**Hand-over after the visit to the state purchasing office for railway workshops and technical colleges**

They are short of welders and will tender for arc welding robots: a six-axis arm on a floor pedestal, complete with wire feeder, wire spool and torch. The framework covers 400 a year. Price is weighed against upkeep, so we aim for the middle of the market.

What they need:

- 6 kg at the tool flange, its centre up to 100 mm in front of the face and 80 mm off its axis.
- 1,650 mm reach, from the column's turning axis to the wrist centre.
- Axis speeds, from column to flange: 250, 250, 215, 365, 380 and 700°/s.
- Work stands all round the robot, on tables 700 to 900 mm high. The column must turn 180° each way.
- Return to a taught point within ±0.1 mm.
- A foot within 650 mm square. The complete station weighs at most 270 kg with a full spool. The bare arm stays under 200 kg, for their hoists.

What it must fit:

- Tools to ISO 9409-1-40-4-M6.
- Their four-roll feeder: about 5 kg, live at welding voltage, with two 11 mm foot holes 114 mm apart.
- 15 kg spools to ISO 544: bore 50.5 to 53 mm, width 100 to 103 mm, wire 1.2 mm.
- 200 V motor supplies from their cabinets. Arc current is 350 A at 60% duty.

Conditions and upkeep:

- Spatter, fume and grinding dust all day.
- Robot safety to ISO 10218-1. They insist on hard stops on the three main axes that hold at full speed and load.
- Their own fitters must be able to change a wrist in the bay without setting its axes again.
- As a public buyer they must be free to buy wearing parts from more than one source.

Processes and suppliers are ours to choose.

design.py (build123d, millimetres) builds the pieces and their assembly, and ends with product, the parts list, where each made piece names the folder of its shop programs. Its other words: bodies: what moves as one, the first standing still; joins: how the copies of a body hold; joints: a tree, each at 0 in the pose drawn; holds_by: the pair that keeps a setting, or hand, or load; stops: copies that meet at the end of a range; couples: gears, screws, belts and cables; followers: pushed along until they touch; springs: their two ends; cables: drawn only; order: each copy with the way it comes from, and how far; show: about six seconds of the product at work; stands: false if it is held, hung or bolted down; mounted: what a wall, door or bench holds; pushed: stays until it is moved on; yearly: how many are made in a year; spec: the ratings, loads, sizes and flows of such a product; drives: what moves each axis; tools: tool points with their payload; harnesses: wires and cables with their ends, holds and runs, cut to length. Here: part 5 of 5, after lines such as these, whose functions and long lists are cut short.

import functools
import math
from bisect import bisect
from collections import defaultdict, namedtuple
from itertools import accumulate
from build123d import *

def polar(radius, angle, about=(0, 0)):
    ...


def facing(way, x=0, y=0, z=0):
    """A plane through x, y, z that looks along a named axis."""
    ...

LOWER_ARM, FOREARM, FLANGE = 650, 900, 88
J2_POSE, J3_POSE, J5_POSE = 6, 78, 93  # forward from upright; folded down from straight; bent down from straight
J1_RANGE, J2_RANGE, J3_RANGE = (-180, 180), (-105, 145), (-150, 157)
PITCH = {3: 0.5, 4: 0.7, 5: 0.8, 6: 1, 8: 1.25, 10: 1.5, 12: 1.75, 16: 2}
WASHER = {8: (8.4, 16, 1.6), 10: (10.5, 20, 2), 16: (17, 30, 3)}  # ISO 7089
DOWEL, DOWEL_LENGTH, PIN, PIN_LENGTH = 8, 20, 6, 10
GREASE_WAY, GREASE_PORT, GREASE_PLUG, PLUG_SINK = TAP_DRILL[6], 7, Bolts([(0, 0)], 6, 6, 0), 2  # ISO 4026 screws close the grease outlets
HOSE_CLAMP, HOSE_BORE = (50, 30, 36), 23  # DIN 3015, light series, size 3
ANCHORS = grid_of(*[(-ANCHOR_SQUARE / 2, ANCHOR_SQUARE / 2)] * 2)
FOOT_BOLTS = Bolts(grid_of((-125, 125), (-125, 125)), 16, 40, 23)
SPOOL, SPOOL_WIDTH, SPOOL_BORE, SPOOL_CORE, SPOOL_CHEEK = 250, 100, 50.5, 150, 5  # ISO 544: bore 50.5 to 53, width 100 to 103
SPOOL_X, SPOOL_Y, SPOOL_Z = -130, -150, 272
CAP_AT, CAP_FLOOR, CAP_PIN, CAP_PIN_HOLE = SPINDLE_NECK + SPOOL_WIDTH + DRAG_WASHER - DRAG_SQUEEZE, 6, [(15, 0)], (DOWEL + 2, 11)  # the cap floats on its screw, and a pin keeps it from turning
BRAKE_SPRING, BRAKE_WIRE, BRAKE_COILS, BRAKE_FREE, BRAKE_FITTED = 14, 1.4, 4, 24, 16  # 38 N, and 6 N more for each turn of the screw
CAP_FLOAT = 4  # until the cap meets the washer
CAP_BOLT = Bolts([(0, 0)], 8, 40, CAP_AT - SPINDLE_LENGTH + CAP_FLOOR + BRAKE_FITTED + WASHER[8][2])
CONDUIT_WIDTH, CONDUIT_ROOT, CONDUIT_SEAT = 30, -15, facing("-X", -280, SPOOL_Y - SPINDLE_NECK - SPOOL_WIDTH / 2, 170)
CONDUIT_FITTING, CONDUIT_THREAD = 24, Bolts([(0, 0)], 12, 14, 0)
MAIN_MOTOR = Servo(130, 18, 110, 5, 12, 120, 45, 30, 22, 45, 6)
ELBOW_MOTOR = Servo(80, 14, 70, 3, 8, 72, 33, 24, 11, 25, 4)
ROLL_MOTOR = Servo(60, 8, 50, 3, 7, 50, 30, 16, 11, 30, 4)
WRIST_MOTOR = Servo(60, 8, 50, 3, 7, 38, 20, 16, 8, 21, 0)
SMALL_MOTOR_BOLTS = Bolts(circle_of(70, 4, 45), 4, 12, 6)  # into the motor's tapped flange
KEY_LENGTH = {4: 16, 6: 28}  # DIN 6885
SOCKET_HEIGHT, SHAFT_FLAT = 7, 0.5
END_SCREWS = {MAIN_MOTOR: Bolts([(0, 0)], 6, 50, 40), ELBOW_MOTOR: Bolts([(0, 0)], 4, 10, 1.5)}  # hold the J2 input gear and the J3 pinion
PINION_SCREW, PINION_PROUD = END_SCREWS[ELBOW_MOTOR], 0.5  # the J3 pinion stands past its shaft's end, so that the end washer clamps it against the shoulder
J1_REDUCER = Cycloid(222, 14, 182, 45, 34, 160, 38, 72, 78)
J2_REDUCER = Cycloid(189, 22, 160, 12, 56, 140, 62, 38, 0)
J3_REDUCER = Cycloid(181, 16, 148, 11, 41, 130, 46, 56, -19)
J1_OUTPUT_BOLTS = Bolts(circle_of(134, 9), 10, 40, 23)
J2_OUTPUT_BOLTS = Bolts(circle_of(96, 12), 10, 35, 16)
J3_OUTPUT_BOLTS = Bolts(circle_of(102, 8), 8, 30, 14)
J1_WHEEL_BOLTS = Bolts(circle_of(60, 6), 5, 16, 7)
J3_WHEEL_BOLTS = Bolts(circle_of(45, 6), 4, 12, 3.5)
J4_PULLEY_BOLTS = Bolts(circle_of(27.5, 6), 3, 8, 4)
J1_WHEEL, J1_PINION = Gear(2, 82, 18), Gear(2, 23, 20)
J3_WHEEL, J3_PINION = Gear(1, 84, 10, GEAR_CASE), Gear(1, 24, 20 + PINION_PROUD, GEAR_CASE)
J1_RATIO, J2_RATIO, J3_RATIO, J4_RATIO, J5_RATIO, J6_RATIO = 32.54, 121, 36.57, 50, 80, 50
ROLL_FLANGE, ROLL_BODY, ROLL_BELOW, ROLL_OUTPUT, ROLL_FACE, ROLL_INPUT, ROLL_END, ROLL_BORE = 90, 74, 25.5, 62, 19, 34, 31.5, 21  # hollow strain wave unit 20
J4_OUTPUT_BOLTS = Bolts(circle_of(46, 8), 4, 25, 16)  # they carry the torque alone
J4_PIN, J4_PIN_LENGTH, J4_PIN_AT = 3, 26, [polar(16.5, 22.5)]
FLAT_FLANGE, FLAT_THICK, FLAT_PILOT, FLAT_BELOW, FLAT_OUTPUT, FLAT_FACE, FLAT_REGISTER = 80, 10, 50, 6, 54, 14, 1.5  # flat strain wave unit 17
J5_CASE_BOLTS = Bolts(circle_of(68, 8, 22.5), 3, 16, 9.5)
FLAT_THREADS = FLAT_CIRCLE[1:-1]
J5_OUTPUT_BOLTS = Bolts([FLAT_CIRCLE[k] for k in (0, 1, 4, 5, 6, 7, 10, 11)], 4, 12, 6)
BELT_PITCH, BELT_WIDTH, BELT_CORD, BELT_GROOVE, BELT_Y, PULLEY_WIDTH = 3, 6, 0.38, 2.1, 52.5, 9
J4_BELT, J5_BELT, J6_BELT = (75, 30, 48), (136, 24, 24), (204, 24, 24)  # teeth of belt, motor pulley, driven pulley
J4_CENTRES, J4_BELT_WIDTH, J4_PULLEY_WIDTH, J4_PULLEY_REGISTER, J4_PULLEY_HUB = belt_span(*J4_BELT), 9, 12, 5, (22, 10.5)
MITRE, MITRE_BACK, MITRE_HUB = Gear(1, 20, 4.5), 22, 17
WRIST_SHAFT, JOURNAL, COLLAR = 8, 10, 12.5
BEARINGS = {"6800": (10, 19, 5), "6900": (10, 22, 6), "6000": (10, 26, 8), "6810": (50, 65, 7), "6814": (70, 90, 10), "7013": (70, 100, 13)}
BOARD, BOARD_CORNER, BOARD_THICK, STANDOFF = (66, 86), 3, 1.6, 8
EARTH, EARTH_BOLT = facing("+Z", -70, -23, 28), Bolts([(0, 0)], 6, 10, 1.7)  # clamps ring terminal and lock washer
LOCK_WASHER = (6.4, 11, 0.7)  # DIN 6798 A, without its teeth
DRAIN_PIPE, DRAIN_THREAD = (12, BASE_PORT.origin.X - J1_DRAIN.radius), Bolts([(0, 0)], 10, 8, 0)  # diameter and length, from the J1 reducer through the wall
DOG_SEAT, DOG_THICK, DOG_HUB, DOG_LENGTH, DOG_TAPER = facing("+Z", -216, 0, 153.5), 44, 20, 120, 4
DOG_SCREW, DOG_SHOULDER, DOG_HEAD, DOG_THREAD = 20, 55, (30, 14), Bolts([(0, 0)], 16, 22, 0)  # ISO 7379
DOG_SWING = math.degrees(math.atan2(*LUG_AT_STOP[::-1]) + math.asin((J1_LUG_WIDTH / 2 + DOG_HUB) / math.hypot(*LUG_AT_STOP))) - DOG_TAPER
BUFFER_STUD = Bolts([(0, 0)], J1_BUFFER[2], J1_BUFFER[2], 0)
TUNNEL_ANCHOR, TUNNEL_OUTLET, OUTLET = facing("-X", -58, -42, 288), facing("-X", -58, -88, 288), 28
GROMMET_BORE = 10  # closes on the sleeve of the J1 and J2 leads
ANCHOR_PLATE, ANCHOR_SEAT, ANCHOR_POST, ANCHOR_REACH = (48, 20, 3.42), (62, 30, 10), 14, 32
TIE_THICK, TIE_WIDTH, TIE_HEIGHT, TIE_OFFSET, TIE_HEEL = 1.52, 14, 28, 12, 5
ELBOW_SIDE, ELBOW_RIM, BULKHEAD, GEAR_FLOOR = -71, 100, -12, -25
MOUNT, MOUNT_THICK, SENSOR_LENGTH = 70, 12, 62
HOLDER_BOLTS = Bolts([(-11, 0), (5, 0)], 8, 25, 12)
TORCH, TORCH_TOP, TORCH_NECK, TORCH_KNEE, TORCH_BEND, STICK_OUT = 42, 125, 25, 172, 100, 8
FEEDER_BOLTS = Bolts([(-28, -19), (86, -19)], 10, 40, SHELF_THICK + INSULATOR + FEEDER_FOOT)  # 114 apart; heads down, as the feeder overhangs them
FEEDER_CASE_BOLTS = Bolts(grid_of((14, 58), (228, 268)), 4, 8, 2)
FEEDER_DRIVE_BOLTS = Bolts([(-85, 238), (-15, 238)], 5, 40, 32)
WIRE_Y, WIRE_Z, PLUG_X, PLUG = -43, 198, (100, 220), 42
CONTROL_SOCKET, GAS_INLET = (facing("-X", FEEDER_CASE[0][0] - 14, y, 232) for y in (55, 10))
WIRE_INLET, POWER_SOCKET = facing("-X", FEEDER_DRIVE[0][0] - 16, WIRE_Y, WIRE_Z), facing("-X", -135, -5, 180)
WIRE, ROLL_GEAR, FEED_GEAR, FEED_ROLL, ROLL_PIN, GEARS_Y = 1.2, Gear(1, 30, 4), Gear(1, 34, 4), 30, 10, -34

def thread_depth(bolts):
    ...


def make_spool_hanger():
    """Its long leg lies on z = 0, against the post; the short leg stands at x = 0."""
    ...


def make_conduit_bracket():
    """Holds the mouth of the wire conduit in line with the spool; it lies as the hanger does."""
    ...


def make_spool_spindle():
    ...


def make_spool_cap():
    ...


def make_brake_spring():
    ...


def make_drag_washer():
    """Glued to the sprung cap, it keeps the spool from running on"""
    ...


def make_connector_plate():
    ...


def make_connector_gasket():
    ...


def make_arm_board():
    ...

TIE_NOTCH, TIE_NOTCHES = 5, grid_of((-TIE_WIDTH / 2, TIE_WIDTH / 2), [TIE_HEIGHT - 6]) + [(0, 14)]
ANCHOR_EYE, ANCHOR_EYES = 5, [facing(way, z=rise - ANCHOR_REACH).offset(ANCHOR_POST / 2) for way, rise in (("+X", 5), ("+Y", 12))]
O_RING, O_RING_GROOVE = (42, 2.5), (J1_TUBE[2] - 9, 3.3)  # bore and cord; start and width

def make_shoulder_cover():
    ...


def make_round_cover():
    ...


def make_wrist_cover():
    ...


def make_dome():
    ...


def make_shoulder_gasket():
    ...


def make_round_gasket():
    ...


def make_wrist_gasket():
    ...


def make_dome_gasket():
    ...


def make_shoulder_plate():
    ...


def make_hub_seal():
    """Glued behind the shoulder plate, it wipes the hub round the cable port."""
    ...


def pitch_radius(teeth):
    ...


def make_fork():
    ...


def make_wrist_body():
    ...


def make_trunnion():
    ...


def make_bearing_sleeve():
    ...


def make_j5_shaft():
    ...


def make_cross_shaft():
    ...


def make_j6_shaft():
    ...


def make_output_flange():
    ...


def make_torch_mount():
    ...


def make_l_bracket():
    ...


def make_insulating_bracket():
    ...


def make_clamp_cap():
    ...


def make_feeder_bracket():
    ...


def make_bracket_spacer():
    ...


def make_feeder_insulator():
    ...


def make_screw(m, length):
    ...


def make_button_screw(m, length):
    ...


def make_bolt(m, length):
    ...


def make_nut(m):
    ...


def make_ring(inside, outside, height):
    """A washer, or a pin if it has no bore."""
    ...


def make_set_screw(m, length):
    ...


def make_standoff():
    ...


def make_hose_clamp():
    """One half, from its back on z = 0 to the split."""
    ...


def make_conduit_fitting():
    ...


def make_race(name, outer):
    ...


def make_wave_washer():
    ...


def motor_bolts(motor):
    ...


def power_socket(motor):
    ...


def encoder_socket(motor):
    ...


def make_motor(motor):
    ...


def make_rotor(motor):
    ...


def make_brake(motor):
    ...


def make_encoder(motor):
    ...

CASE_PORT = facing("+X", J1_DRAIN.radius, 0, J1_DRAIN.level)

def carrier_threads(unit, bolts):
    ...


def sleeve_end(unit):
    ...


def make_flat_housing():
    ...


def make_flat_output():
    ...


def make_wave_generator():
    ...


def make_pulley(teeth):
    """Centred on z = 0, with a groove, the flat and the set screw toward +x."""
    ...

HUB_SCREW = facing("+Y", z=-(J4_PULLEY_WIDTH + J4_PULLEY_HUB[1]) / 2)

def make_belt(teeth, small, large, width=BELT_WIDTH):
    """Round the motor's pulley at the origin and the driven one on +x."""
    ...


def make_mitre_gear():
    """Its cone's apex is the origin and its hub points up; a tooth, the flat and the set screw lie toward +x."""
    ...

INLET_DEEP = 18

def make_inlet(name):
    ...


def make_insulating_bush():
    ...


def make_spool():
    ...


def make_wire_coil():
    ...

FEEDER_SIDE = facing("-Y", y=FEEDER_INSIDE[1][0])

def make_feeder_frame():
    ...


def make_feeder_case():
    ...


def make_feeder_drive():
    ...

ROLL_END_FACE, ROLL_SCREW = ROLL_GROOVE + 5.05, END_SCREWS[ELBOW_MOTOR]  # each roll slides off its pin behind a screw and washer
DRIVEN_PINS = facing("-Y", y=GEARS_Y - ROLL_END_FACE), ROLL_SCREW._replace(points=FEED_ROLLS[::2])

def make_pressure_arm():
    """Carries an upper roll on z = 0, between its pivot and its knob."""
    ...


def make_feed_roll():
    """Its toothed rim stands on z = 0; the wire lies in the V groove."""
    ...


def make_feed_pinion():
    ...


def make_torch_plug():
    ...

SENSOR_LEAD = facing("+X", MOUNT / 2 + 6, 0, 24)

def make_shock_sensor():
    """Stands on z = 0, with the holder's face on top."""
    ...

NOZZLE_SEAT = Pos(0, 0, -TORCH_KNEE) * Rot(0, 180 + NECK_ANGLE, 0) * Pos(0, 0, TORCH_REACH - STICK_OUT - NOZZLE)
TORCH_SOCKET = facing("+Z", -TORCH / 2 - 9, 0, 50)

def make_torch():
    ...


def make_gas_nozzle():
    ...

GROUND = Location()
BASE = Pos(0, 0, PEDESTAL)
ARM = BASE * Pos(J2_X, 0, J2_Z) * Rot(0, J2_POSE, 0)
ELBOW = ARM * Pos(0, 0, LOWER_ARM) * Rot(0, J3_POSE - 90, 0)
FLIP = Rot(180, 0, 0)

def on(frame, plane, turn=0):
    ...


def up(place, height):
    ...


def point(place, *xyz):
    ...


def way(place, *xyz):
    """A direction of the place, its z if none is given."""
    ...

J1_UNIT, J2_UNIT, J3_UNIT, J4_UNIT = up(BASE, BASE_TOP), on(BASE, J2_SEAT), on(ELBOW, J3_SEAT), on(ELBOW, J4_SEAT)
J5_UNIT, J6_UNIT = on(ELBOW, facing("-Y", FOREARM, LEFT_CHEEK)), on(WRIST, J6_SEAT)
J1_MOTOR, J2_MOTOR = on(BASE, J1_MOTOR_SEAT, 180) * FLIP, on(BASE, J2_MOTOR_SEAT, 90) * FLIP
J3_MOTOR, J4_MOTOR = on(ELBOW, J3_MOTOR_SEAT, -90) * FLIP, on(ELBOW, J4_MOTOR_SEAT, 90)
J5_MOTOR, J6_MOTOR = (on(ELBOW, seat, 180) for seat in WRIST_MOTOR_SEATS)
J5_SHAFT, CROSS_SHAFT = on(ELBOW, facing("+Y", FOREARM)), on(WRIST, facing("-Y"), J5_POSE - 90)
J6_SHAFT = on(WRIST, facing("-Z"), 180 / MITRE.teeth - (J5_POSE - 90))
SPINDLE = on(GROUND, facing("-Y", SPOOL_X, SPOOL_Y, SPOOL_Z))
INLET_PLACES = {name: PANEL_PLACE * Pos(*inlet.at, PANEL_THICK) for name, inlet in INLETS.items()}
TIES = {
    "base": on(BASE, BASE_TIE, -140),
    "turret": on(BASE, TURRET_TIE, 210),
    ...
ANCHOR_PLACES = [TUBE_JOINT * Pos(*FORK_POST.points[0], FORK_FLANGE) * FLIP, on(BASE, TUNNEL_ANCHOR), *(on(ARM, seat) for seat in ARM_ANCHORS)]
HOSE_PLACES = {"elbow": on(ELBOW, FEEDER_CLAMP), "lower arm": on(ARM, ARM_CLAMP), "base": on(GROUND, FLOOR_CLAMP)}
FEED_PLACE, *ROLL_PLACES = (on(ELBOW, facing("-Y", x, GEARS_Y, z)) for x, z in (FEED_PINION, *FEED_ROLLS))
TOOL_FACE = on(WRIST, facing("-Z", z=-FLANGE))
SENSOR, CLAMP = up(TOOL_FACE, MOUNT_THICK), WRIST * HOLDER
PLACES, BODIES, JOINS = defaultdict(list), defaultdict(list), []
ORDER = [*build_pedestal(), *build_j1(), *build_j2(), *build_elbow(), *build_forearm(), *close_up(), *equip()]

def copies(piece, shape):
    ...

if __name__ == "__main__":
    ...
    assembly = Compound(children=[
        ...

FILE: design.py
        PLACES["Fork"][0] * make_fork(),  # Fork-1
        PLACES["J5 reducer housing"][0] * make_flat_housing(),  # J5 reducer housing-1
        PLACES["J5 reducer output"][0] * make_flat_output(),  # J5 reducer output-1
        PLACES["J5 wave generator"][0] * make_wave_generator(),  # J5 wave generator-1
        PLACES["J5 shaft"][0] * make_j5_shaft(),  # J5 shaft-1
        PLACES["Bearing 6800 inner"][0] * make_race("6800", False),  # Bearing 6800 inner-1
        PLACES["Bearing 6800 outer"][0] * make_race("6800", True),  # Bearing 6800 outer-1
        PLACES["Trunnion"][0] * make_trunnion(),  # Trunnion-1
        PLACES["Bearing sleeve"][0] * make_bearing_sleeve(),  # Bearing sleeve-1
        PLACES["Bearing 6810 inner"][0] * make_race("6810", False),  # Bearing 6810 inner-1
        PLACES["Bearing 6810 outer"][0] * make_race("6810", True),  # Bearing 6810 outer-1
        *copies("Bearing 6900 inner", make_race("6900", False)),  # Bearing 6900 inner
        *copies("Bearing 6900 outer", make_race("6900", True)),  # Bearing 6900 outer
        PLACES["Cross shaft"][0] * make_cross_shaft(),  # Cross shaft-1
        *copies("Mitre gear", make_mitre_gear()),  # Mitre gear
        PLACES["J6 shaft"][0] * make_j6_shaft(),  # J6 shaft-1
        *copies("Bearing 6000 inner", make_race("6000", False)),  # Bearing 6000 inner
        *copies("Bearing 6000 outer", make_race("6000", True)),  # Bearing 6000 outer
        PLACES["Wave washer"][0] * make_wave_washer(),  # Wave washer-1
        PLACES["Wrist body"][0] * make_wrist_body(),  # Wrist body-1
        PLACES["J6 reducer housing"][0] * make_flat_housing(),  # J6 reducer housing-1
        PLACES["J6 reducer output"][0] * make_flat_output(),  # J6 reducer output-1
        PLACES["J6 wave generator"][0] * make_wave_generator(),  # J6 wave generator-1
        PLACES["Output flange"][0] * make_output_flange(),  # Output flange-1
        *copies("Pulley 24", make_pulley(24)),  # Pulley 24
        PLACES["J5 motor"][0] * make_motor(WRIST_MOTOR),  # J5 motor-1
        PLACES["J5 brake"][0] * make_brake(WRIST_MOTOR),  # J5 brake-1
        PLACES["J5 encoder"][0] * make_encoder(WRIST_MOTOR),  # J5 encoder-1
        PLACES["J5 rotor"][0] * make_rotor(WRIST_MOTOR),  # J5 rotor-1
        PLACES["J6 motor"][0] * make_motor(WRIST_MOTOR),  # J6 motor-1
        PLACES["J6 brake"][0] * make_brake(WRIST_MOTOR),  # J6 brake-1
        PLACES["J6 encoder"][0] * make_encoder(WRIST_MOTOR),  # J6 encoder-1
        PLACES["J6 rotor"][0] * make_rotor(WRIST_MOTOR),  # J6 rotor-1
        PLACES["J5 belt"][0] * make_belt(*J5_BELT),  # J5 belt-1
        PLACES["J6 belt"][0] * make_belt(*J6_BELT),  # J6 belt-1
        PLACES["Connector plate"][0] * make_connector_plate(),  # Connector plate-1
        PLACES["Inlet"][0] * make_inlet("Inlet"),  # Inlet-1
        PLACES["Signal inlet"][0] * make_inlet("Signal inlet"),  # Signal inlet-1
        *copies("Standoff", make_standoff()),  # Standoff
        PLACES["Arm board"][0] * make_arm_board(),  # Arm board-1
        PLACES["Shoulder plate"][0] * make_shoulder_plate(),  # Shoulder plate-1
        PLACES["Hub seal"][0] * make_hub_seal(),  # Hub seal-1
        PLACES["Connector gasket"][0] * make_connector_gasket(),  # Connector gasket-1
        PLACES["Shoulder gasket"][0] * make_shoulder_gasket(),  # Shoulder gasket-1
        PLACES["Shoulder cover"][0] * make_shoulder_cover(),  # Shoulder cover-1
        PLACES["Round gasket"][0] * make_round_gasket(),  # Round gasket-1
        PLACES["Round cover"][0] * make_round_cover(),  # Round cover-1
        PLACES["Dome gasket"][0] * make_dome_gasket(),  # Dome gasket-1
        PLACES["Dome"][0] * make_dome(),  # Dome-1
        *copies("Wrist gasket", make_wrist_gasket()),  # Wrist gasket
        *copies("Wrist cover", make_wrist_cover()),  # Wrist cover
        PLACES["Feeder bracket"][0] * make_feeder_bracket(),  # Feeder bracket-1
        *copies("Bracket spacer", make_bracket_spacer()),  # Bracket spacer
        *copies("Insulating bush", make_insulating_bush()),  # Insulating bush
        PLACES["Feeder frame"][0] * make_feeder_frame(),  # Feeder frame-1
        PLACES["Feeder case"][0] * make_feeder_case(),  # Feeder case-1
        PLACES["Feeder drive"][0] * make_feeder_drive(),  # Feeder drive-1
        *copies("Feed roll", make_feed_roll()),  # Feed roll
        PLACES["Feed pinion"][0] * make_feed_pinion(),  # Feed pinion-1
        *copies("Pressure arm", make_pressure_arm()),  # Pressure arm
        *copies("Hose clamp", make_hose_clamp()),  # Hose clamp
        PLACES["Feeder insulator"][0] * make_feeder_insulator(),  # Feeder insulator-1
        PLACES["Torch plug"][0] * make_torch_plug(),  # Torch plug-1
        *copies("Flange pin", make_ring(0, PIN, PIN_LENGTH)),  # Flange pin
        PLACES["Torch mount"][0] * make_torch_mount(),  # Torch mount-1
        PLACES["Shock sensor"][0] * make_shock_sensor(),  # Shock sensor-1
        PLACES["L bracket"][0] * make_l_bracket(),  # L bracket-1
        PLACES["Insulating bracket"][0] * make_insulating_bracket(),  # Insulating bracket-1
        PLACES["Torch"][0] * make_torch(),  # Torch-1
        PLACES["Clamp cap"][0] * make_clamp_cap(),  # Clamp cap-1
        PLACES["Gas nozzle"][0] * make_gas_nozzle(),  # Gas nozzle-1
        PLACES["Spool hanger"][0] * make_spool_hanger(),  # Spool hanger-1
        PLACES["Spool spindle"][0] * make_spool_spindle(),  # Spool spindle-1
        PLACES["Spool"][0] * make_spool(),  # Spool-1
        PLACES["Wire coil"][0] * make_wire_coil(),  # Wire coil-1
        PLACES["Drag washer"][0] * make_drag_washer(),  # Drag washer-1
        PLACES["Spool cap"][0] * make_spool_cap(),  # Spool cap-1
        PLACES["Brake spring"][0] * make_brake_spring(),  # Brake spring-1
        PLACES["Brake screw"][0] * make_screw(CAP_BOLT.m, CAP_BOLT.length),  # Brake screw-1
        PLACES["Conduit bracket"][0] * make_conduit_bracket(),  # Conduit bracket-1
        PLACES["Conduit fitting"][0] * make_conduit_fitting(),  # Conduit fitting-1
        PLACES["Pinion screw with thread lock"][0] * make_button_screw(PINION_SCREW.m, PINION_SCREW.length),  # Pinion screw with thread lock-1
        *copies("Button screw M6x8", make_button_screw(6, 8)),  # Button screw M6x8
        PLACES["Button screw M8x10"][0] * make_button_screw(8, 10),  # Button screw M8x10-1
        *copies("Bolt M10", make_bolt(10, FEEDER_BOLTS.length)),  # Bolt M10
        *copies("Bolt M16", make_bolt(16, FOOT_BOLTS.length)),  # Bolt M16
        *copies("Nut M10", make_nut(10)),  # Nut M10
        *copies("Nut M16", make_nut(16)),  # Nut M16
        *copies("Screw M3x6", make_screw(3, 6)),  # Screw M3x6
        *copies("Screw M3x8", make_screw(3, 8)),  # Screw M3x8
        *copies("Screw M3x10", make_screw(3, 10)),  # Screw M3x10
        *copies("Screw M3x16", make_screw(3, 16)),  # Screw M3x16
        *copies("Screw M4x8", make_screw(4, 8)),  # Screw M4x8
        *copies("Screw M4x10", make_screw(4, 10)),  # Screw M4x10
        *copies("Screw M4x12", make_screw(4, 12)),  # Screw M4x12
        PLACES["Screw M4x16"][0] * make_screw(4, 16),  # Screw M4x16-1
        *copies("Screw M4x18", make_screw(4, 18)),  # Screw M4x18
        *copies("Screw M4x25", make_screw(4, 25)),  # Screw M4x25
        *copies("Screw M5x8", make_screw(5, 8)),  # Screw M5x8
        *copies("Screw M5x12", make_screw(5, 12)),  # Screw M5x12
        *copies("Screw M5x16", make_screw(5, 16)),  # Screw M5x16
        *copies("Screw M5x20", make_screw(5, 20)),  # Screw M5x20
        *copies("Screw M5x35", make_screw(5, 35)),  # Screw M5x35
        *copies("Screw M5x40", make_screw(5, 40)),  # Screw M5x40
        *copies("Screw M6x8", make_screw(6, 8)),  # Screw M6x8
        PLACES["Screw M6x10"][0] * make_screw(6, 10),  # Screw M6x10-1
        *copies("Screw M6x12", make_screw(6, 12)),  # Screw M6x12
        *copies("Screw M6x16", make_screw(6, 16)),  # Screw M6x16
        *copies("Screw M6x20", make_screw(6, 20)),  # Screw M6x20
        *copies("Screw M6x25", make_screw(6, 25)),  # Screw M6x25
        *copies("Screw M6x40", make_screw(6, 40)),  # Screw M6x40
        *copies("Screw M6x45", make_screw(6, 45)),  # Screw M6x45
        PLACES["Screw M6x50"][0] * make_screw(6, 50),  # Screw M6x50-1
        *copies("Screw M8x20", make_screw(8, 20)),  # Screw M8x20
        *copies("Screw M8x25", make_screw(8, 25)),  # Screw M8x25
        *copies("Screw M8x30", make_screw(8, 30)),  # Screw M8x30
        *copies("Screw M8x35", make_screw(8, 35)),  # Screw M8x35
        *copies("Screw M10x35", make_screw(10, 35)),  # Screw M10x35
        *copies("Screw M10x40", make_screw(10, 40)),  # Screw M10x40
        *copies("Screw M10x50", make_screw(10, 50)),  # Screw M10x50
        PLACES["Screw M12x30"][0] * make_screw(12, 30),  # Screw M12x30-1
        *copies("Set screw M3x4", make_set_screw(3, 4)),  # Set screw M3x4
        *copies("Set screw M4x5", make_set_screw(4, 5)),  # Set screw M4x5
        *copies("Set screw M6x6", make_set_screw(6, 6)),  # Set screw M6x6
        *copies("Washer M8", make_ring(*WASHER[8])),  # Washer M8
        *copies("Washer M10", make_ring(*WASHER[10])),  # Washer M10
        *copies("Washer M16", make_ring(*WASHER[16])),  # Washer M16
    ])

# ---- Wiring
# The cabinet, which is left out, takes 3 x 200 V and holds the six amplifiers and the two-channel stop circuit: its contactors cut the drives and drop the brakes.
# Motors: 200 V from each amplifier, with the amps of WINDINGS (three times that for a second), through the Inlet; J1 to J3 take its twelve 40 A contacts.
# Earth: 4 mm2 from the Inlet's earth contact to a screw of its own in the base, and a wire to each motor.
# Brakes: 24 V, 3 A in all, from six outputs of the safety board, the same way.
# Encoders: 5 V, 0.6 A in all, through the Signal inlet and fuse F1 of the arm board; 3.6 V back-up from the board's cell. Each has one screened cable, whose drain wire is earthed at the board and at the encoder.
# Where a harness crosses a joint, its fine-stranded wires lie loose and greased, so that each twists by itself; they are tied with the joint in the middle of its range.
# At J1 and J3 they run in a slack braid, through an acetal liner, and make a free turn round the axis; this coil opens, closes and rolls, and so spreads the joint's travel over the whole run.
# Feeder, gas valve and shock sensor: 24 V, 3 A from the welding supply, by the control cable. Arc: 350 A at 60% duty, by the welding cable and the torch cable.
WINDINGS = {  # wire, amps, brake amps, power plug, encoder plug
    "J1": ("AWG16", 8, 0.8, "M23 6", "M12 8"),
    "J2": ("AWG14", 9.9, 0.8, "M23 6", "M12 8"),
    "J3": ("AWG20", 4, 0.4, "Mini-Fit 2x3", "JST PH 6"),
    "J4": ("AWG24", 1.5, 0.3, "Nano-Fit 2x3", "JST GH 6"),
    "J5": ("AWG24", 1.1, 0.3, "Nano-Fit 2x3", "JST GH 6"),
    "J6": ("AWG24", 1.1, 0.3, "Micro-Fit 2x3", "JST PH 6"),
}
INLINE_AT = {"J5": (54, 24), "J6": (40, 10)}  # the wrist axes' plug pairs, for motor and encoder
INLINE_PLUGS = {"J5": ("Nano-Fit 2x3", "DF11 2x3"), "J6": ("Micro-Fit 2x3", "DF11 2x4")}  # unlike, so that they can't be swapped
INLET_PINS = sorted(((joint, n) for joint in WINDINGS for n in range(6)), key=lambda pin: pin[0] > "J3" or pin[1] > 3)  # axis and lead on each contact, the heavy ones first
SERVOS = dict(zip(WINDINGS, zip((MAIN_MOTOR, MAIN_MOTOR, ELBOW_MOTOR, ROLL_MOTOR, WRIST_MOTOR, WRIST_MOTOR), (J1_MOTOR, J2_MOTOR, J3_MOTOR, J4_MOTOR, J5_MOTOR, J6_MOTOR))))
CABINET_PINS = ["+5V", "+5V", "0V", "0V", *(f"{joint}_{line}" for joint in WINDINGS for line in "AB"), "SDA", "SCL", "CELL_SENSE", "0V", "SCREEN", "SCREEN"]
ENCODER_NETS = {joint: ["ENC5V", "0V", f"{joint}_A", f"{joint}_B", "BACKUP", "SCREEN"] for joint in WINDINGS}
ENCODER_HEADERS = {"J2": ("J3", "J4", "J5", "J6"), "J3": ("J1", "J2")}  # headers of the arm board, and the axes on each
ENCODER_PINS = {header: [net for joint in joints for net in ENCODER_NETS[joint]] for header, joints in ENCODER_HEADERS.items()}


def end(copy, by, place, **more):
    return {"on": copy, "by": by, "at": point(place, 0, 0, 0), "out": way(place), "row": way(place, 1, 0, 0), **more}


def inlet_end(name, count, pitch):
    back = up(INLET_PLACES[name], -INLET_DEEP) * FLIP
    return end(f"{name}-1", "ferrule", back, keyed="by the housing's size, and pins against sockets", pins={str(n + 1): point(back, 5 * (n % 6 - 2.5), pitch * (n // 6 - (count - 1) // 6 / 2), 0) for n in range(count)})


def tied(copy, place, bundle, *along):
    return {"tie": copy, "at": point(place, TIE_OFFSET + TIE_THICK + bundle / 2, 0, TIE_NOTCHES[0][1]), "along": way(place, *along)}


def anchored(k, bundle, *along):
    return {"tie": f"Anchor post-{k + 1}", "at": point(ANCHOR_PLACES[k], 0, 0, -ANCHOR_REACH - bundle / 2), "along": way(ANCHOR_PLACES[k], *along)}


def via(frame, *points):
    return [point(frame, *p) for p in points]


def coil(frame, start, *stations):
    """Points (radius, height) round z of the frame, six to a turn."""
    return via(frame, *((*polar(radius, start + 60 * k), height) for k, (radius, height) in enumerate(stations)))


def motor_ends(joint, **more):
    (motor, place), (*_, power_plug, encoder_plug) = SERVOS[joint], WINDINGS[joint]
    return {f"m{joint[1]}": end(f"{joint} motor-1", power_plug, on(place, power_socket(motor)), **more), f"e{joint[1]}": end(f"{joint} encoder-1", encoder_plug, on(place, encoder_socket(motor)), **more)}


def inline_ends(joint, out, other):
    """One side of a wrist axis's two plug pairs under the dome; each plug passes the J4 cable tube."""
    pairs = zip((f"{joint} motor", f"{joint} encoder"), INLINE_PLUGS[joint], INLINE_AT[joint])
    return {name: {"by": plug, "body": "elbow", "at": point(ELBOW, x, ELBOW_RIM, 0), "out": way(ELBOW, 0, 0, out), "row": way(ELBOW, 1, 0, 0), "mates": f"{other}.{name}"} for name, plug, x in pairs}

def motor_wires(joint, starts, stops):
    size, amps, brake, *_ = WINDINGS[joint]
    leads = [(f"{joint}_U", size, "red", amps), (f"{joint}_V", size, "white", amps), (f"{joint}_W", size, "black", amps), ("PE", size, "green-yellow", 0), (f"{joint}_BRAKE", "AWG24", "yellow", brake), ("BRAKE_0V", "AWG24", "blue", brake)]
    return [[net, ".".join(start), ".".join(stop), f"{gauge} flex PTFE 600 V {colour}", load] for (net, gauge, colour, load), start, stop in zip(leads, starts, stops)]


def encoder_cable(joint, starts, stops):
    cores = zip(ENCODER_NETS[joint], starts, stops, ("orange", "grey", "white", "violet", "brown", "black"), (0.1, 0.1, 0.02, 0.02, 0.001, 0))
    return {"kind": "5x0.08 screened twisted pair robot cable with drain wire", "d": 3, "from": starts[0][0], "to": stops[0][0], "cores": [[net, start[1], stop[1], colour, load] for net, start, stop, colour, load in cores]}


def six_pins(plug, group=0):
    return [(plug, str(6 * group + n + 1)) for n in range(6)]


def arm_harness():
    ends = {"power": inlet_end("Inlet", len(INLET_PINS), 12), **{f"board {header}": {"board": "Arm board-1", "ref": header} for header in ENCODER_HEADERS}}
    wires, cables = [], []
    for header, joints in ENCODER_HEADERS.items():
        for k, joint in enumerate(joints):
            ends |= (plugs := inline_ends(joint, 1, "Wrist") if joint in INLINE_AT else motor_ends(joint))
            motor, encoder = map(six_pins, plugs)
            wires += motor_wires(joint, [("power", str(INLET_PINS.index((joint, n)) + 1)) for n in range(6)], motor)
            cables.append(encoder_cable(joint, six_pins(f"board {header}", k), encoder))
    for name, leaves, row in (("m1", [0, 0, -1], [0, 1, 0]), ("e1", [0, -1, 0], [0, 0, 1]), ("m2", [0, 1, 0], [1, 0, 0]), ("e2", [-1, 0, 0], [0, 1, 0])):
        ends[name] |= {"exit": leaves, "row": row, "fitted_in_place": True}  # angled plugs, whose shells go on behind the grommet
    holds = {
        "base": tied("Tie bracket-1", TIES["base"], 15, 0, 1, 0),
        "tunnel": anchored(1, 15, 1, 0, 0),
        "outlet": {"by": "Grommet-1", "at": point(on(BASE, TUNNEL_OUTLET), 0, 0, 0), "along": way(on(BASE, TUNNEL_OUTLET))},
        "turret": tied("Tie bracket-2", TIES["turret"], 11, 0, 1, 0),
        "behind": {"at": point(BASE, -30, 195, 305), "along": [1, 0, 0]},
        "shoulder": tied("Tie bracket-5", TIES["shoulder"], 10, 0, 1, 0),
        "low": anchored(2, 10, 0, 1, 0),
        "high": anchored(3, 11, 0, 1, 0),
        "elbow": tied("Tie bracket-4", TIES["elbow"], 11, 0, 1, 0),
    }
    runs = [
        *({"via": [name, 280, "base"], "cover": "ties"} for name in ("power", "board J2", "board J3")),
        {"via": ["base", 650, *coil(BASE, 220, (68, 48), (68, 38), (68, 32), (64, 30), (56, 32), (44, 40), (30, 54), (15, 72)), *via(BASE, (0, 0, 105), (0, 0, 255), (-8, -14, 284)), "tunnel"], "cover": "braid"},
        {"via": ["tunnel", 70, "outlet", 130, *via(BASE, (-100, -60, 290)), "turret"], "cover": "sleeve"},
        {"via": ["turret", 150, *via(BASE, (-130, 70, 292)), "m1"], "cover": "sleeve"},
        {"via": ["turret", 205, *via(BASE, (-112, 45, 315), (-120, 65, 385)), "e1"], "cover": "sleeve"},
        {"via": ["turret", 260, *via(BASE, (-112, 70, 292), (-112, 150, 295), (-85, 188, 300)), "behind", 165, "m2"], "cover": "sleeve"},
        {"via": ["behind", 140, "e2"], "cover": "sleeve"},
        {"via": ["tunnel", 215, *via(BASE, (-14, -100, 282), (-12, -155, 284), (12, -180, 310)), "shoulder"], "cover": "ties"},
        ["shoulder", 315, *via(BASE, (90, -172, 410), (102, -150, 435)), *via(ARM, (0, -120, 45), (0, -114, 110)), "low"],
        {"via": ["low", 285, "high"], "cover": "ties"},
        {"via": ["high", 765, *via(ARM, (22, -156, 555)), *coil(on(ARM, facing("-Y", z=LOWER_ARM)), -30, (52, 160), (50, 157), (47, 152), (47, 148), (45, 143), (39, 138), (28, 132), (13, 121)), *via(ELBOW, (0, -100, 0), (0, -25, 0), (15, 7, 5), (50, 10, 35), (54, 10, 62)), "elbow"], "cover": "braid"},
        ["elbow", 110, *via(ELBOW, (-40, 35, 80)), "m3"],
        ["elbow", 180, *via(ELBOW, (-20, 35, 88), (-40, 94, 72)), "e3"],
        ["elbow", 110, *via(ELBOW, (5, 30, 85), (35, 52, 70)), "m4"],
        ["elbow", 105, *via(ELBOW, (-5, 30, 82)), "e4"],
        *(["elbow", 190, *via(ELBOW, (0, 35, 90), (x - 18, 85, 75)), f"{joint} motor"] for joint, (x, _) in INLINE_AT.items()),
        *(["elbow", 200, *via(ELBOW, (-10, 35, 90), (x - 10, 90, 72)), f"{joint} encoder"] for joint, (_, x) in INLINE_AT.items()),
    ]
    return {"name": "Arm", "after": f"Anchor post-{len(ANCHOR_PLACES)}", "ends": ends, "holds": holds, "runs": runs, "wires": wires, "cables": cables}


def wrist_harness():
    ends, wires, cables = {}, [], []
    for joint in INLINE_AT:
        ends |= (plugs := inline_ends(joint, -1, "Arm") | motor_ends(joint, after=f"{joint} belt-1"))
        power, data, motor, encoder = map(six_pins, plugs)
        wires += motor_wires(joint, power, motor)
        cables.append(encoder_cable(joint, data, encoder))
    holds = {"nose": tied("Tie bracket-3", TIES["nose"], 7), "fork": anchored(0, 7, 0, 0.15, 1) | {"at": point(ANCHOR_PLACES[0], 0, ANCHOR_POST / 2 + 5, ANCHOR_EYES[0].origin.Z), "after": "Anchor post-1"}}
    runs = [
        *([f"{joint} motor", 195, *via(ELBOW, (x, 75, -55), (35, 25, -50), (30, 8, -18)), "nose"] for joint, (x, _) in INLINE_AT.items()),
        *([f"{joint} encoder", 215, *via(ELBOW, (x, 75, -62), (15, 25, -58), (22, 8, -18)), "nose"] for joint, (_, x) in INLINE_AT.items()),
        ["nose", 497, *via(ELBOW, (96, 0, 0), (190, 0, 0), (350, 0, -20), (490, 0, 3)), "fork"],
        ["fork", 173, *via(ELBOW, (595, 6, 37), (655, 8, 37), (668, 8, 15)), "m5"],
        ["fork", 183, *via(ELBOW, (595, -8, 37), (655, -20, 37), (672, -28, 15)), "e5"],
        ["fork", 55, "m6"],
        ["fork", 70, "e6"],
    ]
    return {"name": "Wrist", "after": "@wrist", "ends": ends, "holds": holds, "runs": runs, "wires": wires, "cables": cables}


def signal_harness():
    ends = {"inlet": inlet_end("Signal inlet", len(CABINET_PINS), 7), "board": {"board": "Arm board-1", "ref": "J1"}}
    colours = {"+5V": "orange", "0V": "grey", "SCREEN": "black"}
    wires = [[net, f"inlet.{n + 1}", f"board.{n + 1}", f"AWG26 PTFE {colours.get(net, ('white', 'violet')[n % 2])}", 0.3 if net in colours else 0.02] for n, net in enumerate(CABINET_PINS)]
    return {"name": "Signal", "after": "Arm board-1", "ends": ends, "runs": [{"via": ["inlet", 70, "board"], "cover": "twisted"}], "wires": wires}


def earth_lead():
    screw = f"Screw M{EARTH_BOLT.m}x{EARTH_BOLT.length}-1"
    ends = {
        "inlet": end("Inlet-1", "ferrule", INLET_PLACES["Inlet"] * Pos(0, 39, -INLET_DEEP) * FLIP),
        "base": {"on": screw, "by": "ring M6", "at": point(on(BASE, EARTH), 0, 0, LOCK_WASHER[2]), "out": [-1, 0, 0], "row": [0, 0, 1]},
    }
    return {"name": "Earth", "after": screw, "ends": ends, "runs": [["inlet", 260, "base"]], "wires": [["PE", "inlet.1", "base.1", "4 mm2 flex green-yellow"]]}


def sensor_lead():
    ends = {"sensor": end("Shock sensor-1", "mould", on(SENSOR, SENSOR_LEAD)), "torch": end("Torch-1", "M8 3", on(CLAMP, TORCH_SOCKET))}
    cable = {"kind": "2x0.25 robot cable", "d": 6, "from": "sensor", "to": "torch", "cores": [["+24V", "1", "1", "brown", 0.05], ["SHOCK", "2", "3", "black", 0.05]]}
    return {"name": "Sensor lead", "ends": ends, "runs": [["sensor", 135, "torch"]], "cables": [cable]}


def feeder_supply():
    # The loops have slack for the whole of J1 to J3, where an installer shortens them to the cell's own ranges
    ends = {
        "floor": {"by": "open", "at": [-330, -150, 14], "out": [0.7, 0.7, 0.1]},
        "arc": end("Feeder drive-1", "mould", on(ELBOW, POWER_SOCKET)),
        "gas": end("Feeder case-1", "fitting", on(ELBOW, GAS_INLET)),
        "control": end("Feeder case-1", "M17 8", on(ELBOW, CONTROL_SOCKET)),
    }
    holds = {body: {"by": f"Hose clamp-{2 * k + 2}", "at": point(place, 0, 0, HOSE_CLAMP[2] / 2), "along": way(place, 0, 1, 0)} for k, (body, place) in enumerate(HOSE_PLACES.items())}
    runs = [
        *([name, length, *via(ELBOW, (-235, -10, 190), (-262, -15, 130), (-195, 12, 105)), "elbow"] for name, length in (("arc", 440), ("gas", 330), ("control", 330))),
        {"via": ["elbow", 880, [60, 175, 1520], [40, 230, 1380], [60, 120, 1230], [140, -10, 1150], "lower arm"], "cover": "ties"},
        {"via": ["lower arm", 1860, [-20, -30, 930], [-220, 120, 800], [-420, 330, 450], [-330, 330, 100], "base"], "cover": "ties"},
        {"via": ["base", 235, "floor"], "cover": "ties"},
    ]
    nets = ["FEED+", "FEED-", "VALVE", "+24V", "0V", "TACHO", "SHOCK", "ARC_SENSE"]
    cables = [
        {"kind": "welding cable, extra-flexible robot cable", "d": 16, "from": "floor", "to": "arc"},
        {"kind": "blue PU hose 8x5", "d": 8, "from": "floor", "to": "gas"},
        {"kind": "8x0.5 robot cable", "d": 8, "from": "floor", "to": "control", "cores": [[net, str(n + 1), str(n + 1), "black", 2.5 if n < 2 else 0.3] for n, net in enumerate(nets)]},
    ]
    return {"name": "Feeder supply", "ends": ends, "holds": holds, "runs": runs, "cables": cables}


def through(body, frame, *stations):
    return [[body, point(frame, *at), way(frame, *heading)] for at, heading in stations]


HARNESSES = [arm_harness(), wrist_harness(), signal_harness(), earth_lead(), sensor_lead(), feeder_supply()]
CONDUIT_MOUTH = CONDUIT_SEAT.offset(CONDUIT_FITTING).origin
# The welding wire, and its conduit and the torch cable, both bought ready-made. The torch cable carries arc current, gas, wire and the sensor's pair, and limits the wrist's range in use; it is drawn, not laid as a harness
CABLES = [
    {"d": WIRE, "finish": "copper", "through": through("base", GROUND, ((SPOOL_X - 25, CONDUIT_SEAT.origin.Y, SPOOL_Z - SPOOL / 2 + 4), (-1, 0, 0.2)), (CONDUIT_MOUTH, (-1, 0, 0)))},
    {"d": 8, "finish": "black rubber", "through": through("base", GROUND, (CONDUIT_MOUTH, (-1, 0, 0)), ((-430, -40, 230), (0, 1, 0.5)), ((-400, 200, 520), (0.2, 0.2, 1)), ((-240, 100, 950), (0.2, -0.2, 1))) + through("elbow", ELBOW, ((-345, WIRE_Y, 150), (0, 0, 1)), (WIRE_INLET.origin, (1, 0, 0)))},
    {"d": WIRE, "finish": "copper", "through": through("elbow", ELBOW, (WIRE_INLET.origin, (1, 0, 0)), ((PLUG_X[1], WIRE_Y, WIRE_Z), (1, 0, 0)))},
    {"d": 36, "finish": "black rubber", "through": through("elbow", ELBOW, ((PLUG_X[1], WIRE_Y, WIRE_Z), (1, 0, 0)), ((342, -64, 95), (0.4, -0.2, -1)), ((490, -88, -13), (1, 0, -0.1)), ((800, -88, -15), (1, 0, 0.07))) + through("forearm", ELBOW, ((985, -66, 4), (1, 0.3, 0.03)), ((1078, -24, -26), (0.7, 0.6, -0.7))) + through("tool", CLAMP, ((0, 0, TORCH_TOP), (0, 0, -1)))},
]

# ---- The product
LIVERY, IRON, CAST_ALLOY, BAR_ALLOY, STEEL, GEAR_STEEL, CASE_STEEL = "#dfe8dc paint", "ductile iron", "aluminium A356", "aluminium 6061-T6", "mild steel S235", "alloy steel 42CrMo4", "case-hardening steel 16MnCr5"
MADE = [
    (STEEL, LIVERY, ["Floor plate", "Post", "Top plate", "Connector plate"]),
    (STEEL, "#24486e paint", ["Spool hanger", "Conduit bracket"]),
    (STEEL, "black paint", ["Feeder bracket", "Bracket spacer"]),
    (STEEL, "zinc steel", ["Tie bracket", "Stop block", "Zero plate", "J4 nut plate"]),
    ("spring steel", "bright steel", ["Brake spring"]),
    (IRON, LIVERY, ["Base", "Turret flange", "Turret"]),
    (CAST_ALLOY, LIVERY, ["Lower arm", "Elbow", "Forearm tube", "Fork", "Wrist body", "Shoulder cover", "Round cover", "Dome", "Wrist cover"]),
    (BAR_ALLOY, LIVERY, ["Nose ring"]),
    ("aluminium 5052-H32", LIVERY, ["Shoulder plate", "Cable anchor"]),
    (BAR_ALLOY, "aluminium", ["J1 cable tube", "J4 cable tube", "J4 bracket", "J4 pulley", "Anchor post", "L bracket", "Spool spindle"]),
    (BAR_ALLOY, "black anodised aluminium", ["Torch mount", "Spool cap"]),
    (GEAR_STEEL, "bright steel", ["J1 wheel", "J1 pinion"]),
    (CASE_STEEL, "bright steel", ["J3 wheel", "J3 pinion"]),
    (GEAR_STEEL, "blackened steel", ["Stop dog"]),
    ("steel C45", "bright steel", ["J5 shaft", "J6 shaft", "Cross shaft", "Trunnion", "Bearing sleeve", "J3 cable tube", "J4 hub"]),
    ("steel C45", "blackened steel", ["Output flange"]),
    ("phenolic laminate", "#e6e0c4 plastic", ["Insulating bracket"]),
    ("phenolic laminate", "black plastic", ["Clamp cap", "Feeder insulator"]),
    ("acetal (POM)", "white plastic", ["J1 liner", "J3 liner"]),
    ("rubber NBR", "black rubber", ["Connector gasket", "Shoulder gasket", "Round gasket", "Dome gasket", "Wrist gasket"]),
    ("felt", "grey felt", ["Drag washer", "Hub seal"]),
    ("FR4", "green", ["Arm board"]),
]
MOTORS = {  # frame, watts, newton metres, grams
    "J1": (MAIN_MOTOR, 1500, 5.7, 8000),
    "J2": (MAIN_MOTOR, 2000, 7.6, 8800),
    "J3": (ELBOW_MOTOR, 750, 2.39, 3000),
    "J4": (ROLL_MOTOR, 200, 0.64, 1200),
    "J5": (WRIST_MOTOR, 100, 0.32, 850),
    "J6": (WRIST_MOTOR, 100, 0.32, 850),
}


def threads(*holes):
    """The tapped holes of a bought unit, from pairs of a face and its screws."""
    return [{"male": False, "d": bolts.m, "pitch": PITCH[bolts.m], "from": point(plane.location, *at, 0), "to": point(plane.location, *at, -thread_depth(bolts))} for plane, bolts in holes for at in bolts.points]


def thread(male, d, plane, start, end, pitch=0):
    return {"male": male, "d": d, "pitch": pitch or PITCH[d], "from": point(plane.location, 0, 0, start), "to": point(plane.location, 0, 0, end)}


def unit(name, material, finish, grams, holes=None):
    return {"bought": name, "material": material, "finish": finish, "grams": grams} | ({"threads": holes} if holes else {})


def bought_pieces():
    pieces = {name: {"bought": f"{standard} {name.split()[-1]}"} for name in PLACES for kind, standard in (("Screw", "ISO4762"), ("Set screw", "ISO4026"), ("Button screw", "ISO7380"), ("Washer", "ISO7089"), ("Nut", "ISO4032")) if name.startswith(kind)}
    for joint, (motor, watts, torque, grams) in MOTORS.items():
        name = f"AC servo motor 200 V {watts} W, {torque} N m, frame {motor.frame}, shaft {motor.shaft}, with oil seal, 24 V brake and 17-bit absolute encoder" + ", flange tapped M4" * (motor_bolts(motor) is SMALL_MOTOR_BOLTS)
        flange = [thread(False, 4, facing("+Z", *at), 0, -motor.flange) for at in SMALL_MOTOR_BOLTS.points] if motor_bolts(motor) is SMALL_MOTOR_BOLTS else None
        end = threads((Plane.XY.offset(motor.reach), END_SCREWS[motor])) if motor in END_SCREWS else None
        for part, material, finish, share, holes in (("motor", "steel", "black paint", 0.55, flange), ("rotor", "steel", "bright steel", 0.22, end), ("brake", "steel", "black paint", 0.19, None), ("encoder", "plastic", "black plastic", 0.04, None)):
            pieces[f"{joint} {part}"] = unit(name, material, finish, round(grams * share), holes)
    j1, j2, j3 = (f"cycloidal reducer with main bearings, lip seals and grease outlet, {size}" for size in ("hollow, size 50, 32.54 to 1, 490 N m", "size 80, 121 to 1, 784 N m", "hollow, size 27, 36.57 to 1, 265 N m"))
    j4 = "strain wave reducer, sealed hollow shaft unit without output bearing, size 20, 50 to 1, 25 N m"
    for joint, ratio, torque in (("J5", J5_RATIO, 15), ("J6", J6_RATIO, 11)):
        flat = f"strain wave reducer, sealed flat unit with input bearing, size 17, {ratio} to 1, {torque} N m"
        pieces[f"{joint} reducer housing"] = unit(flat, "alloy steel", "blackened steel", 250, threads((facing("-Z"), J5_CASE_BOLTS)))
        pieces[f"{joint} reducer output"] = unit(flat, "bearing steel", "bright steel", 150, threads((Plane.XY.offset(FLAT_FACE), J5_OUTPUT_BOLTS._replace(points=FLAT_THREADS))))
        pieces[f"{joint} wave generator"] = unit(flat, "alloy steel", "bright steel", 50)
    feeder, spool = "wire feeder, four rolls, motor 24 V 60 W, with gas valve", "spool of copper-plated welding wire 1.2 mm, 15 kg"
    lipped = "sealed ball bearing, light-contact lips on both sides (2RS), greased for life, size"  # the wrist's shafts have no other seal
    kinds = {"6800": (lipped, 1.5, 4), "6900": (lipped, 2.5, 7), "6000": (lipped, 5, 14), "6810": ("sealed ball bearing", 26, 26), "6814": ("open ball bearing", 60, 74), "7013": ("crossed roller bearing, 27.7 kN, size", 150, 200)}
    for name, (inside, outside, width) in BEARINGS.items():
        kind, *weights = kinds[name]
        for ring, grams in zip(("inner", "outer"), weights):
            pieces[f"Bearing {name} {ring}"] = unit(f"{kind} {name}, {inside} x {outside} x {width}", "bearing steel", "bright steel", grams)
    for size, length in KEY_LENGTH.items():
        pieces[f"Key {size}"] = unit(f"parallel key DIN 6885 A {size} x {size} x {length}", "steel", "bright steel", round(size * size * length * 0.0075, 1))
    for teeth in {*J5_BELT[1:], *J6_BELT[1:]}:
        pieces[f"Pulley {teeth}"] = unit(f"timing pulley 3 mm, {teeth} teeth, 6 mm belt, bore 8 with flat", "aluminium", "aluminium", teeth // 2, [thread(False, 3, facing("+X"), WRIST_SHAFT / 2 - SHAFT_FLAT, pitch_radius(teeth))])
    for joint, (teeth, _, _), width in (("J4", J4_BELT, J4_BELT_WIDTH), ("J5", J5_BELT, BELT_WIDTH), ("J6", J6_BELT, BELT_WIDTH)):
        pieces[f"{joint} belt"] = unit(f"timing belt 3 mm, {width} wide, endless, {teeth * BELT_PITCH} long, {teeth} teeth", "rubber", "black rubber", round(teeth * width / 150)) | {"flexible": True}
    return pieces | {
        "J1 reducer case": unit(j1, "alloy steel", LIVERY, 5200, threads((CASE_PORT, DRAIN_THREAD))),
        "J1 reducer carrier": unit(j1, "alloy steel", "grey steel", 8700, threads(*carrier_threads(J1_REDUCER, J1_OUTPUT_BOLTS))),
        "J1 centre gear": unit(j1, "alloy steel", "bright steel", 700, threads((sleeve_end(J1_REDUCER), J1_WHEEL_BOLTS))),
        "J2 reducer case": unit(j2, "alloy steel", "blackened steel", 3200),
        "J2 reducer carrier": unit(j2, "alloy steel", "grey steel", 5750, threads(*carrier_threads(J2_REDUCER, J2_OUTPUT_BOLTS))),
        "J2 input gear": unit(j2, "alloy steel", "bright steel", 350),
        "J3 reducer case": unit(j3, "alloy steel", "blackened steel", 2900),
        "J3 reducer carrier": unit(j3, "alloy steel", "grey steel", 4900, threads(*carrier_threads(J3_REDUCER, J3_OUTPUT_BOLTS))),
        "J3 centre gear": unit(j3, "alloy steel", "bright steel", 500, threads((sleeve_end(J3_REDUCER), J3_WHEEL_BOLTS))),
        "J4 reducer housing": unit(j4, "alloy steel", "grey steel", 938),
        "J4 reducer output": unit(j4, "bearing steel", "bright steel", 276, threads((Plane.XY.offset(ROLL_FACE), J4_OUTPUT_BOLTS))),
        "J4 reducer input": unit(j4, "alloy steel", "bright steel", 120, threads((facing("-Z", z=-ROLL_END), J4_PULLEY_BOLTS))),
        **{f"{joint} reducer seal": unit(name, "rubber", "black rubber", 40) for joint, name in (("J1", j1), ("J2", j2), ("J3", j3))},
        "Pulley 30": unit("timing pulley 3 mm, 30 teeth, 9 mm belt, bore 11 with keyway", "aluminium", "aluminium", 24, [thread(False, 4, HUB_SCREW, ROLL_MOTOR.shaft / 2, J4_PULLEY_HUB[0] / 2)]),
        "Seal track": unit("inner ring IR 70 x 80 x 25, hardened and plunge-ground for a seal", "bearing steel", "bright steel", 225),
        "Wave washer": unit("wave spring washer 20 x 25.5 x 0.3, for a 26 bearing", "spring steel", "blackened steel", 0.5) | {"flexible": True},
        "Mitre gear": unit("mitre gear, module 1, 20 teeth, hardened, bore 8 with flat", "steel", "blackened steel", 18, [thread(False, 3, facing("+X", z=MITRE_HUB), WRIST_SHAFT / 2 - SHAFT_FLAT, 8.5)]),
        "J3 seal": unit("rotary shaft seal 30 x 40 x 7, type A, nbr", "rubber", "black rubber", 10),
        "J4 seal": unit("rotary shaft seal 80 x 100 x 10, type A, nbr", "rubber", "black rubber", 52),
        "O ring": {"bought": f"ORING {O_RING[0]}x{O_RING[1]}"},
        "J1 buffer": unit("polyurethane buffer 50 x 40 with M10 stud, 95 Shore A", "rubber", "#c9b42a plastic", 120, [thread(True, BUFFER_STUD.m, Plane.XY, 0, -BUFFER_STUD.length)]),
        "J2 buffer": unit("polyurethane buffer 50 x 15 with M10 stud, 95 Shore A", "rubber", "#c9b42a plastic", 70, [thread(True, BUFFER_STUD.m, Plane.XY, 0, -BUFFER_STUD.length)]),
        "J3 buffer": unit("polyurethane buffer pad 28 x 26 x 10, 95 Shore A", "rubber", "#e3dc3c plastic", 9),
        "Shoulder screw": unit("shoulder screw ISO 7379 20 x 55, M16", "alloy steel", "blackened steel", 240, [thread(True, DOG_THREAD.m, Plane.XY, 0, -DOG_THREAD.length)]),
        "Diamond pin": unit("diamond locating pin 8 x 20, hardened", "steel", "bright steel", 6),
        "Drain pipe": unit("grease port extension with hexagon socket, male M10, female M6, 12 x 26", "steel", "zinc steel", 23, [thread(True, DRAIN_THREAD.m, Plane.XY, 0, -DRAIN_THREAD.length), *threads((Plane.XY.offset(DRAIN_PIPE[1]), GREASE_PLUG))]),
        "Hose clamp": unit("half of a block clamp DIN 3015, light series, size 3, bore 23", "PP", "black plastic", 14),
        "Conduit fitting": unit("insulating inlet fitting M12 for a wire conduit", "plastic", "black plastic", 9, [thread(True, CONDUIT_THREAD.m, Plane.XY, 0, -CONDUIT_THREAD.length)]),
        "Brake screw": {"bought": f"ISO4762 M{CAP_BOLT.m}x{CAP_BOLT.length}"},  # with a locking patch, so that it stays as set
        "Pinion screw with thread lock": {"bought": f"ISO7380 M{PINION_SCREW.m}x{PINION_SCREW.length}"},
        "Grommet": unit(f"slit push-in rubber grommet, hole {OUTLET}, bore {GROMMET_BORE}", "rubber", "black rubber", 11),
        "Inlet": unit("heavy-duty bulkhead connector with two levers, size 16B, pins: 12 x 40 A, 24 x 10 A and earth, 400 V", "aluminium", "grey paint", 340),
        "Signal inlet": unit("heavy-duty bulkhead connector with two levers, size 6B, sockets: 24 x 10 A and earth", "aluminium", "grey paint", 160),
        "Standoff": unit("hexagon standoff M3 x 8, male and female", "brass", "brass", 2, [thread(True, 3, Plane.XY, 0, -4), thread(False, 3, Plane.XY, STANDOFF, STANDOFF - 6)]),
        "Anchor stud": unit("floor anchor M16", "steel", "zinc steel", 80, [thread(True, 16, Plane.XY, 0, 50)]),  # its nut draws against a length bonded in the concrete, which is left out
        "Bolt M16": {"bought": f"ISO4017 M16x{FOOT_BOLTS.length}"},
        "Bolt M10": {"bought": f"ISO4017 M10x{FEEDER_BOLTS.length}"},
        "Dowel": {"bought": f"ISO2338 {DOWEL}x{DOWEL_LENGTH}"},
        "Flange pin": {"bought": f"ISO2338 {PIN}x{PIN_LENGTH}"},
        "Hub pin": {"bought": f"ISO2338 {J4_PIN}x{J4_PIN_LENGTH}"},
        "Lock washer": unit("serrated lock washer DIN 6798 A 6.4, for the earth terminal", "steel", "zinc steel", 0.4),
        "End washer": unit("shaft end washer 4.3 x 18 x 1.5", "steel", "zinc steel", 3),
        "Insulating bush": unit("flanged insulating bush for M10, glass epoxy", "FR4", "#c8c890 plastic", 2),
        "Spool": unit(spool, "plastic", "black plastic", 700),
        "Wire coil": unit(spool, "steel", "copper", 15000),
        "Feeder frame": unit(feeder, "steel", "black paint", 3200, threads((FEEDER_SIDE, FEEDER_CASE_BOLTS), (FEEDER_SIDE, FEEDER_DRIVE_BOLTS))),
        "Feeder case": unit(feeder, "steel", "#0a78d2 paint", 620),
        "Feeder drive": unit(feeder, "aluminium", "aluminium", 1100, [thread(True, 36, facing("+X", PLUG_X[0], WIRE_Y, WIRE_Z), 0, -16, 2), *threads(DRIVEN_PINS)]),
        "Feed roll": unit(feeder, "steel", "bright steel", 45),
        "Feed pinion": unit(feeder, "steel", "bright steel", 40),
        "Pressure arm": unit(feeder, "aluminium", "black plastic", 20, threads((Plane.XY.offset(ROLL_END_FACE), ROLL_SCREW))),
        "Torch plug": unit("central plug of the torch cable, with union nut", "plastic", "#6c6a80 plastic", 250, [thread(False, 36, Plane.XY, -14, 0, 2)]),
        "Shock sensor": unit("torch shock sensor with 24 V contact", "aluminium", "#1c2630 paint", 620, threads((Plane.XY.offset(SENSOR_LENGTH), HOLDER_BOLTS))),
        "Torch": unit("robot welding torch, air-cooled, 350 A", "copper", "black plastic", 950, [thread(True, 16, Plane(NOZZLE_SEAT), 0, 14, 1)]),
        "Gas nozzle": unit("gas nozzle, conical, nickel-plated copper", "copper", "nickel", 70, [thread(False, 16, Plane.XY, 0, 14, 1)]),
    }


def hinge(name, parent, body, place, limits=None, pose=0, axis=(0, 0, 1)):
    return {"name": name, "type": "hinge", "on": parent, "moves": body, "at": point(place, 0, 0, 0), "axis": way(place, *axis)} | ({"range": [end - pose for end in limits]} if limits else {})


def reduction(follows, joint, ratio, *between):
    return {"follows": follows, "drive": joint, "ratio": ratio, "between": between, "unit": True}


def spur_stage(joint, wheel, gear, sense):
    return {"follows": f"{joint} rotor", "drive": f"{joint} input", "ratio": sense * wheel.teeth / gear.teeth, "between": [f"{joint} pinion-1", f"{joint} wheel-1"]}


def driven(joint, rated, peak, speed):
    return {"joint": joint, "by": [f"{joint} motor-1", f"{joint} rotor-1"], "rated": rated, "peak": peak, "speed": speed, "brake": True}


product = {
    "name": "Six-axis arc welding robot, 6 kg, 1650 mm reach",
    "yearly": 400,
    "pieces": {name: {"folder": name.lower().replace(" ", "_"), "material": material, "finish": finish} for material, finish, names in MADE for name in names} | bought_pieces(),
    "bodies": dict(BODIES),
    "joins": JOINS,
    # The ranges are the controller's for the bare arm; with a torch fitted it holds J5 to 110 degrees each way. Buffers stand just past both ends of J1, J2 and J3.
    "joints": [
        hinge("J1", "base", "turret", J1_UNIT, J1_RANGE),
        hinge("J2", "turret", "lower arm", J2_UNIT * FLIP, J2_RANGE, J2_POSE),
        hinge("J3", "lower arm", "elbow", J3_UNIT * FLIP, J3_RANGE, J3_POSE),
        hinge("J4", "elbow", "forearm", J4_UNIT, (-270, 270)),
        hinge("J5", "forearm", "wrist", J5_UNIT * FLIP, (-145, 145), J5_POSE),
        hinge("J6", "wrist", "tool", J6_UNIT, (-360, 360)),
        hinge("J1 input", "turret", "J1 input", J1_UNIT),
        hinge("J1 rotor", "turret", "J1 rotor", J1_MOTOR),
        hinge("J2 rotor", "turret", "J2 rotor", J2_MOTOR),
        hinge("J3 input", "elbow", "J3 input", J3_UNIT),
        hinge("J3 rotor", "elbow", "J3 rotor", J3_MOTOR),
        hinge("J4 input", "elbow", "J4 input", J4_UNIT),
        hinge("J4 rotor", "elbow", "J4 rotor", J4_MOTOR),
        hinge("J5 input", "forearm", "J5 input", J5_SHAFT),
        hinge("J5 rotor", "forearm", "J5 rotor", J5_MOTOR),
        hinge("J6 input", "wrist", "J6 input", J6_SHAFT),
        hinge("cross shaft", "wrist", "cross shaft", CROSS_SHAFT),
        hinge("J6 rotor", "forearm", "J6 rotor", J6_MOTOR),
        hinge("spool", "base", "spool", SPINDLE) | {"holds_by": ["Drag washer-1", "Spool-1"]},
        hinge("spool cap", "base", "spool cap", SPINDLE, (0, CAP_FLOAT)) | {"type": "slide"},
        *(hinge(f"roll {k + 1}", "elbow", f"roll {k + 1}", place) for k, place in enumerate(ROLL_PLACES)),
        hinge("feed", "elbow", "feed", FEED_PLACE),  # the feeder's own motor turns it
        hinge("stop dog", "base", "stop dog", on(BASE, DOG_SEAT), (-DOG_SWING, DOG_SWING)),
    ],
    "stops": [{"joint": "stop dog", "at": side * DOG_SWING, "between": ["Stop dog-1", f"J1 buffer-{k + 1}"]} for k, side in enumerate((1, -1))] + [{"joint": "spool cap", "at": at, "between": pair} for at, pair in ((0, ["Drag washer-1", "Spool-1"]), (CAP_FLOAT, ["Spool cap-1", f"Washer M8-{len(PLACES['Washer M8'])}"]))],
    "followers": [{"joint": "stop dog", "between": ["Stop dog-1", "Turret flange-1"], "pushed": True}],
    "springs": [{"copy": "Brake spring-1", "from": ["spool cap", point(SPINDLE, 0, 0, CAP_AT + CAP_FLOOR)], "to": ["base", point(SPINDLE, 0, 0, CAP_AT + CAP_FLOOR + BRAKE_FITTED)]}],

    "couples": [
        reduction("J1 input", "J1", -J1_RATIO, "J1 centre gear-1", "J1 reducer carrier-1"),
        spur_stage("J1", J1_WHEEL, J1_PINION, 1),
        reduction("J2 rotor", "J2", -J2_RATIO, "J2 input gear-1", "J2 reducer carrier-1"),
        reduction("J3 input", "J3", J3_RATIO, "J3 centre gear-1", "J3 reducer carrier-1"),
        spur_stage("J3", J3_WHEEL, J3_PINION, -1),
        reduction("J4 input", "J4", -J4_RATIO, "J4 reducer input-1", "J4 reducer output-1"),
        {"follows": "J4 rotor", "drive": "J4 input", "between": ["Pulley 30-1", "J4 pulley-1"], "belt": "J4 belt-1"},
        reduction("J5 input", "J5", -J5_RATIO, "J5 wave generator-1", "J5 reducer output-1"),
        {"follows": "J5 rotor", "drive": "J5 input", "between": ["Pulley 24-3", "Pulley 24-1"], "belt": "J5 belt-1"},
        reduction("J6 input", "J6", -J6_RATIO, "J6 wave generator-1", "J6 reducer output-1"),
        {"follows": "cross shaft", "drive": "J6 input", "ratio": -1, "between": ["Mitre gear-1", "Mitre gear-2"]},
        {"follows": "J6 rotor", "drive": "cross shaft", "between": ["Pulley 24-4", "Pulley 24-2"], "belt": "J6 belt-1"},  # this rotor also makes up each turn of J5
        *({"follows": f"roll {k}", "drive": "feed", "ratio": -FEED_GEAR.teeth / ROLL_GEAR.teeth, "between": [f"Feed roll-{k}", "Feed pinion-1"]} for k in (1, 3)),
        *({"follows": f"roll {k + 1}", "drive": f"roll {k}", "ratio": -1, "between": [f"Feed roll-{k + 1}", f"Feed roll-{k}"]} for k in (1, 3)),
    ],
    # Motor torque x ratio x 0.8 (0.7 in the wrist), or the reducer's rating where that is less.
    "drives": [driven("J1", 490, 1225, 250), driven("J2", 735, 1960, 250), driven("J3", 244, 660, 215), driven("J4", 25, 56, 365), driven("J5", 15, 29, 380), driven("J6", 11, 23, 700) | {"with": "J5"}],
    "tools": [{"on": "Output flange-1", "at": point(TOOL_FACE, 0, 0, 0), "payload_kg": 6}],
    "harnesses": HARNESSES,
    "cables": CABLES,
    "order": ORDER,
    "show": [
        {"move": {"J1": -35, "J2": 28, "J3": 12, "J4": 25, "J5": -38, "J6": -60}, "seconds": 1.2},
        {"move": {"J1": 0, "J2": 18, "J3": 26, "J4": 0, "J5": -42, "J6": 0, "feed": 540}, "seconds": 1.2, "steady": True},
        {"move": {"J1": 35, "J2": 28, "J3": 12, "J4": -25, "J5": -38, "J6": 60, "feed": 1080}, "seconds": 1.2, "steady": True},
        {"move": {"J1": 150, "J2": -20, "J3": -10, "J4": 0, "J5": -20, "J6": 0}, "seconds": 1.4},
        {"move": {"J1": 0, "J2": 0, "J3": 0, "J4": 0, "J5": 0, "J6": 0}, "seconds": 1.4},
    ],
    "stands": False,
    "mounted": ["Floor plate-1", *(f"Anchor stud-{k + 1}" for k in range(len(ANCHORS)))],
    # The bare arm weighs 150 kg; pedestal 62, spool with holder 18, feeder 8 and torch set 2.5 are estimates.
    "spec": {"grams": 240000, "volts": 200, "mates": [["Output flange-1", "PCD 40"], ["Feeder bracket-1", "holes 114"]]},
}
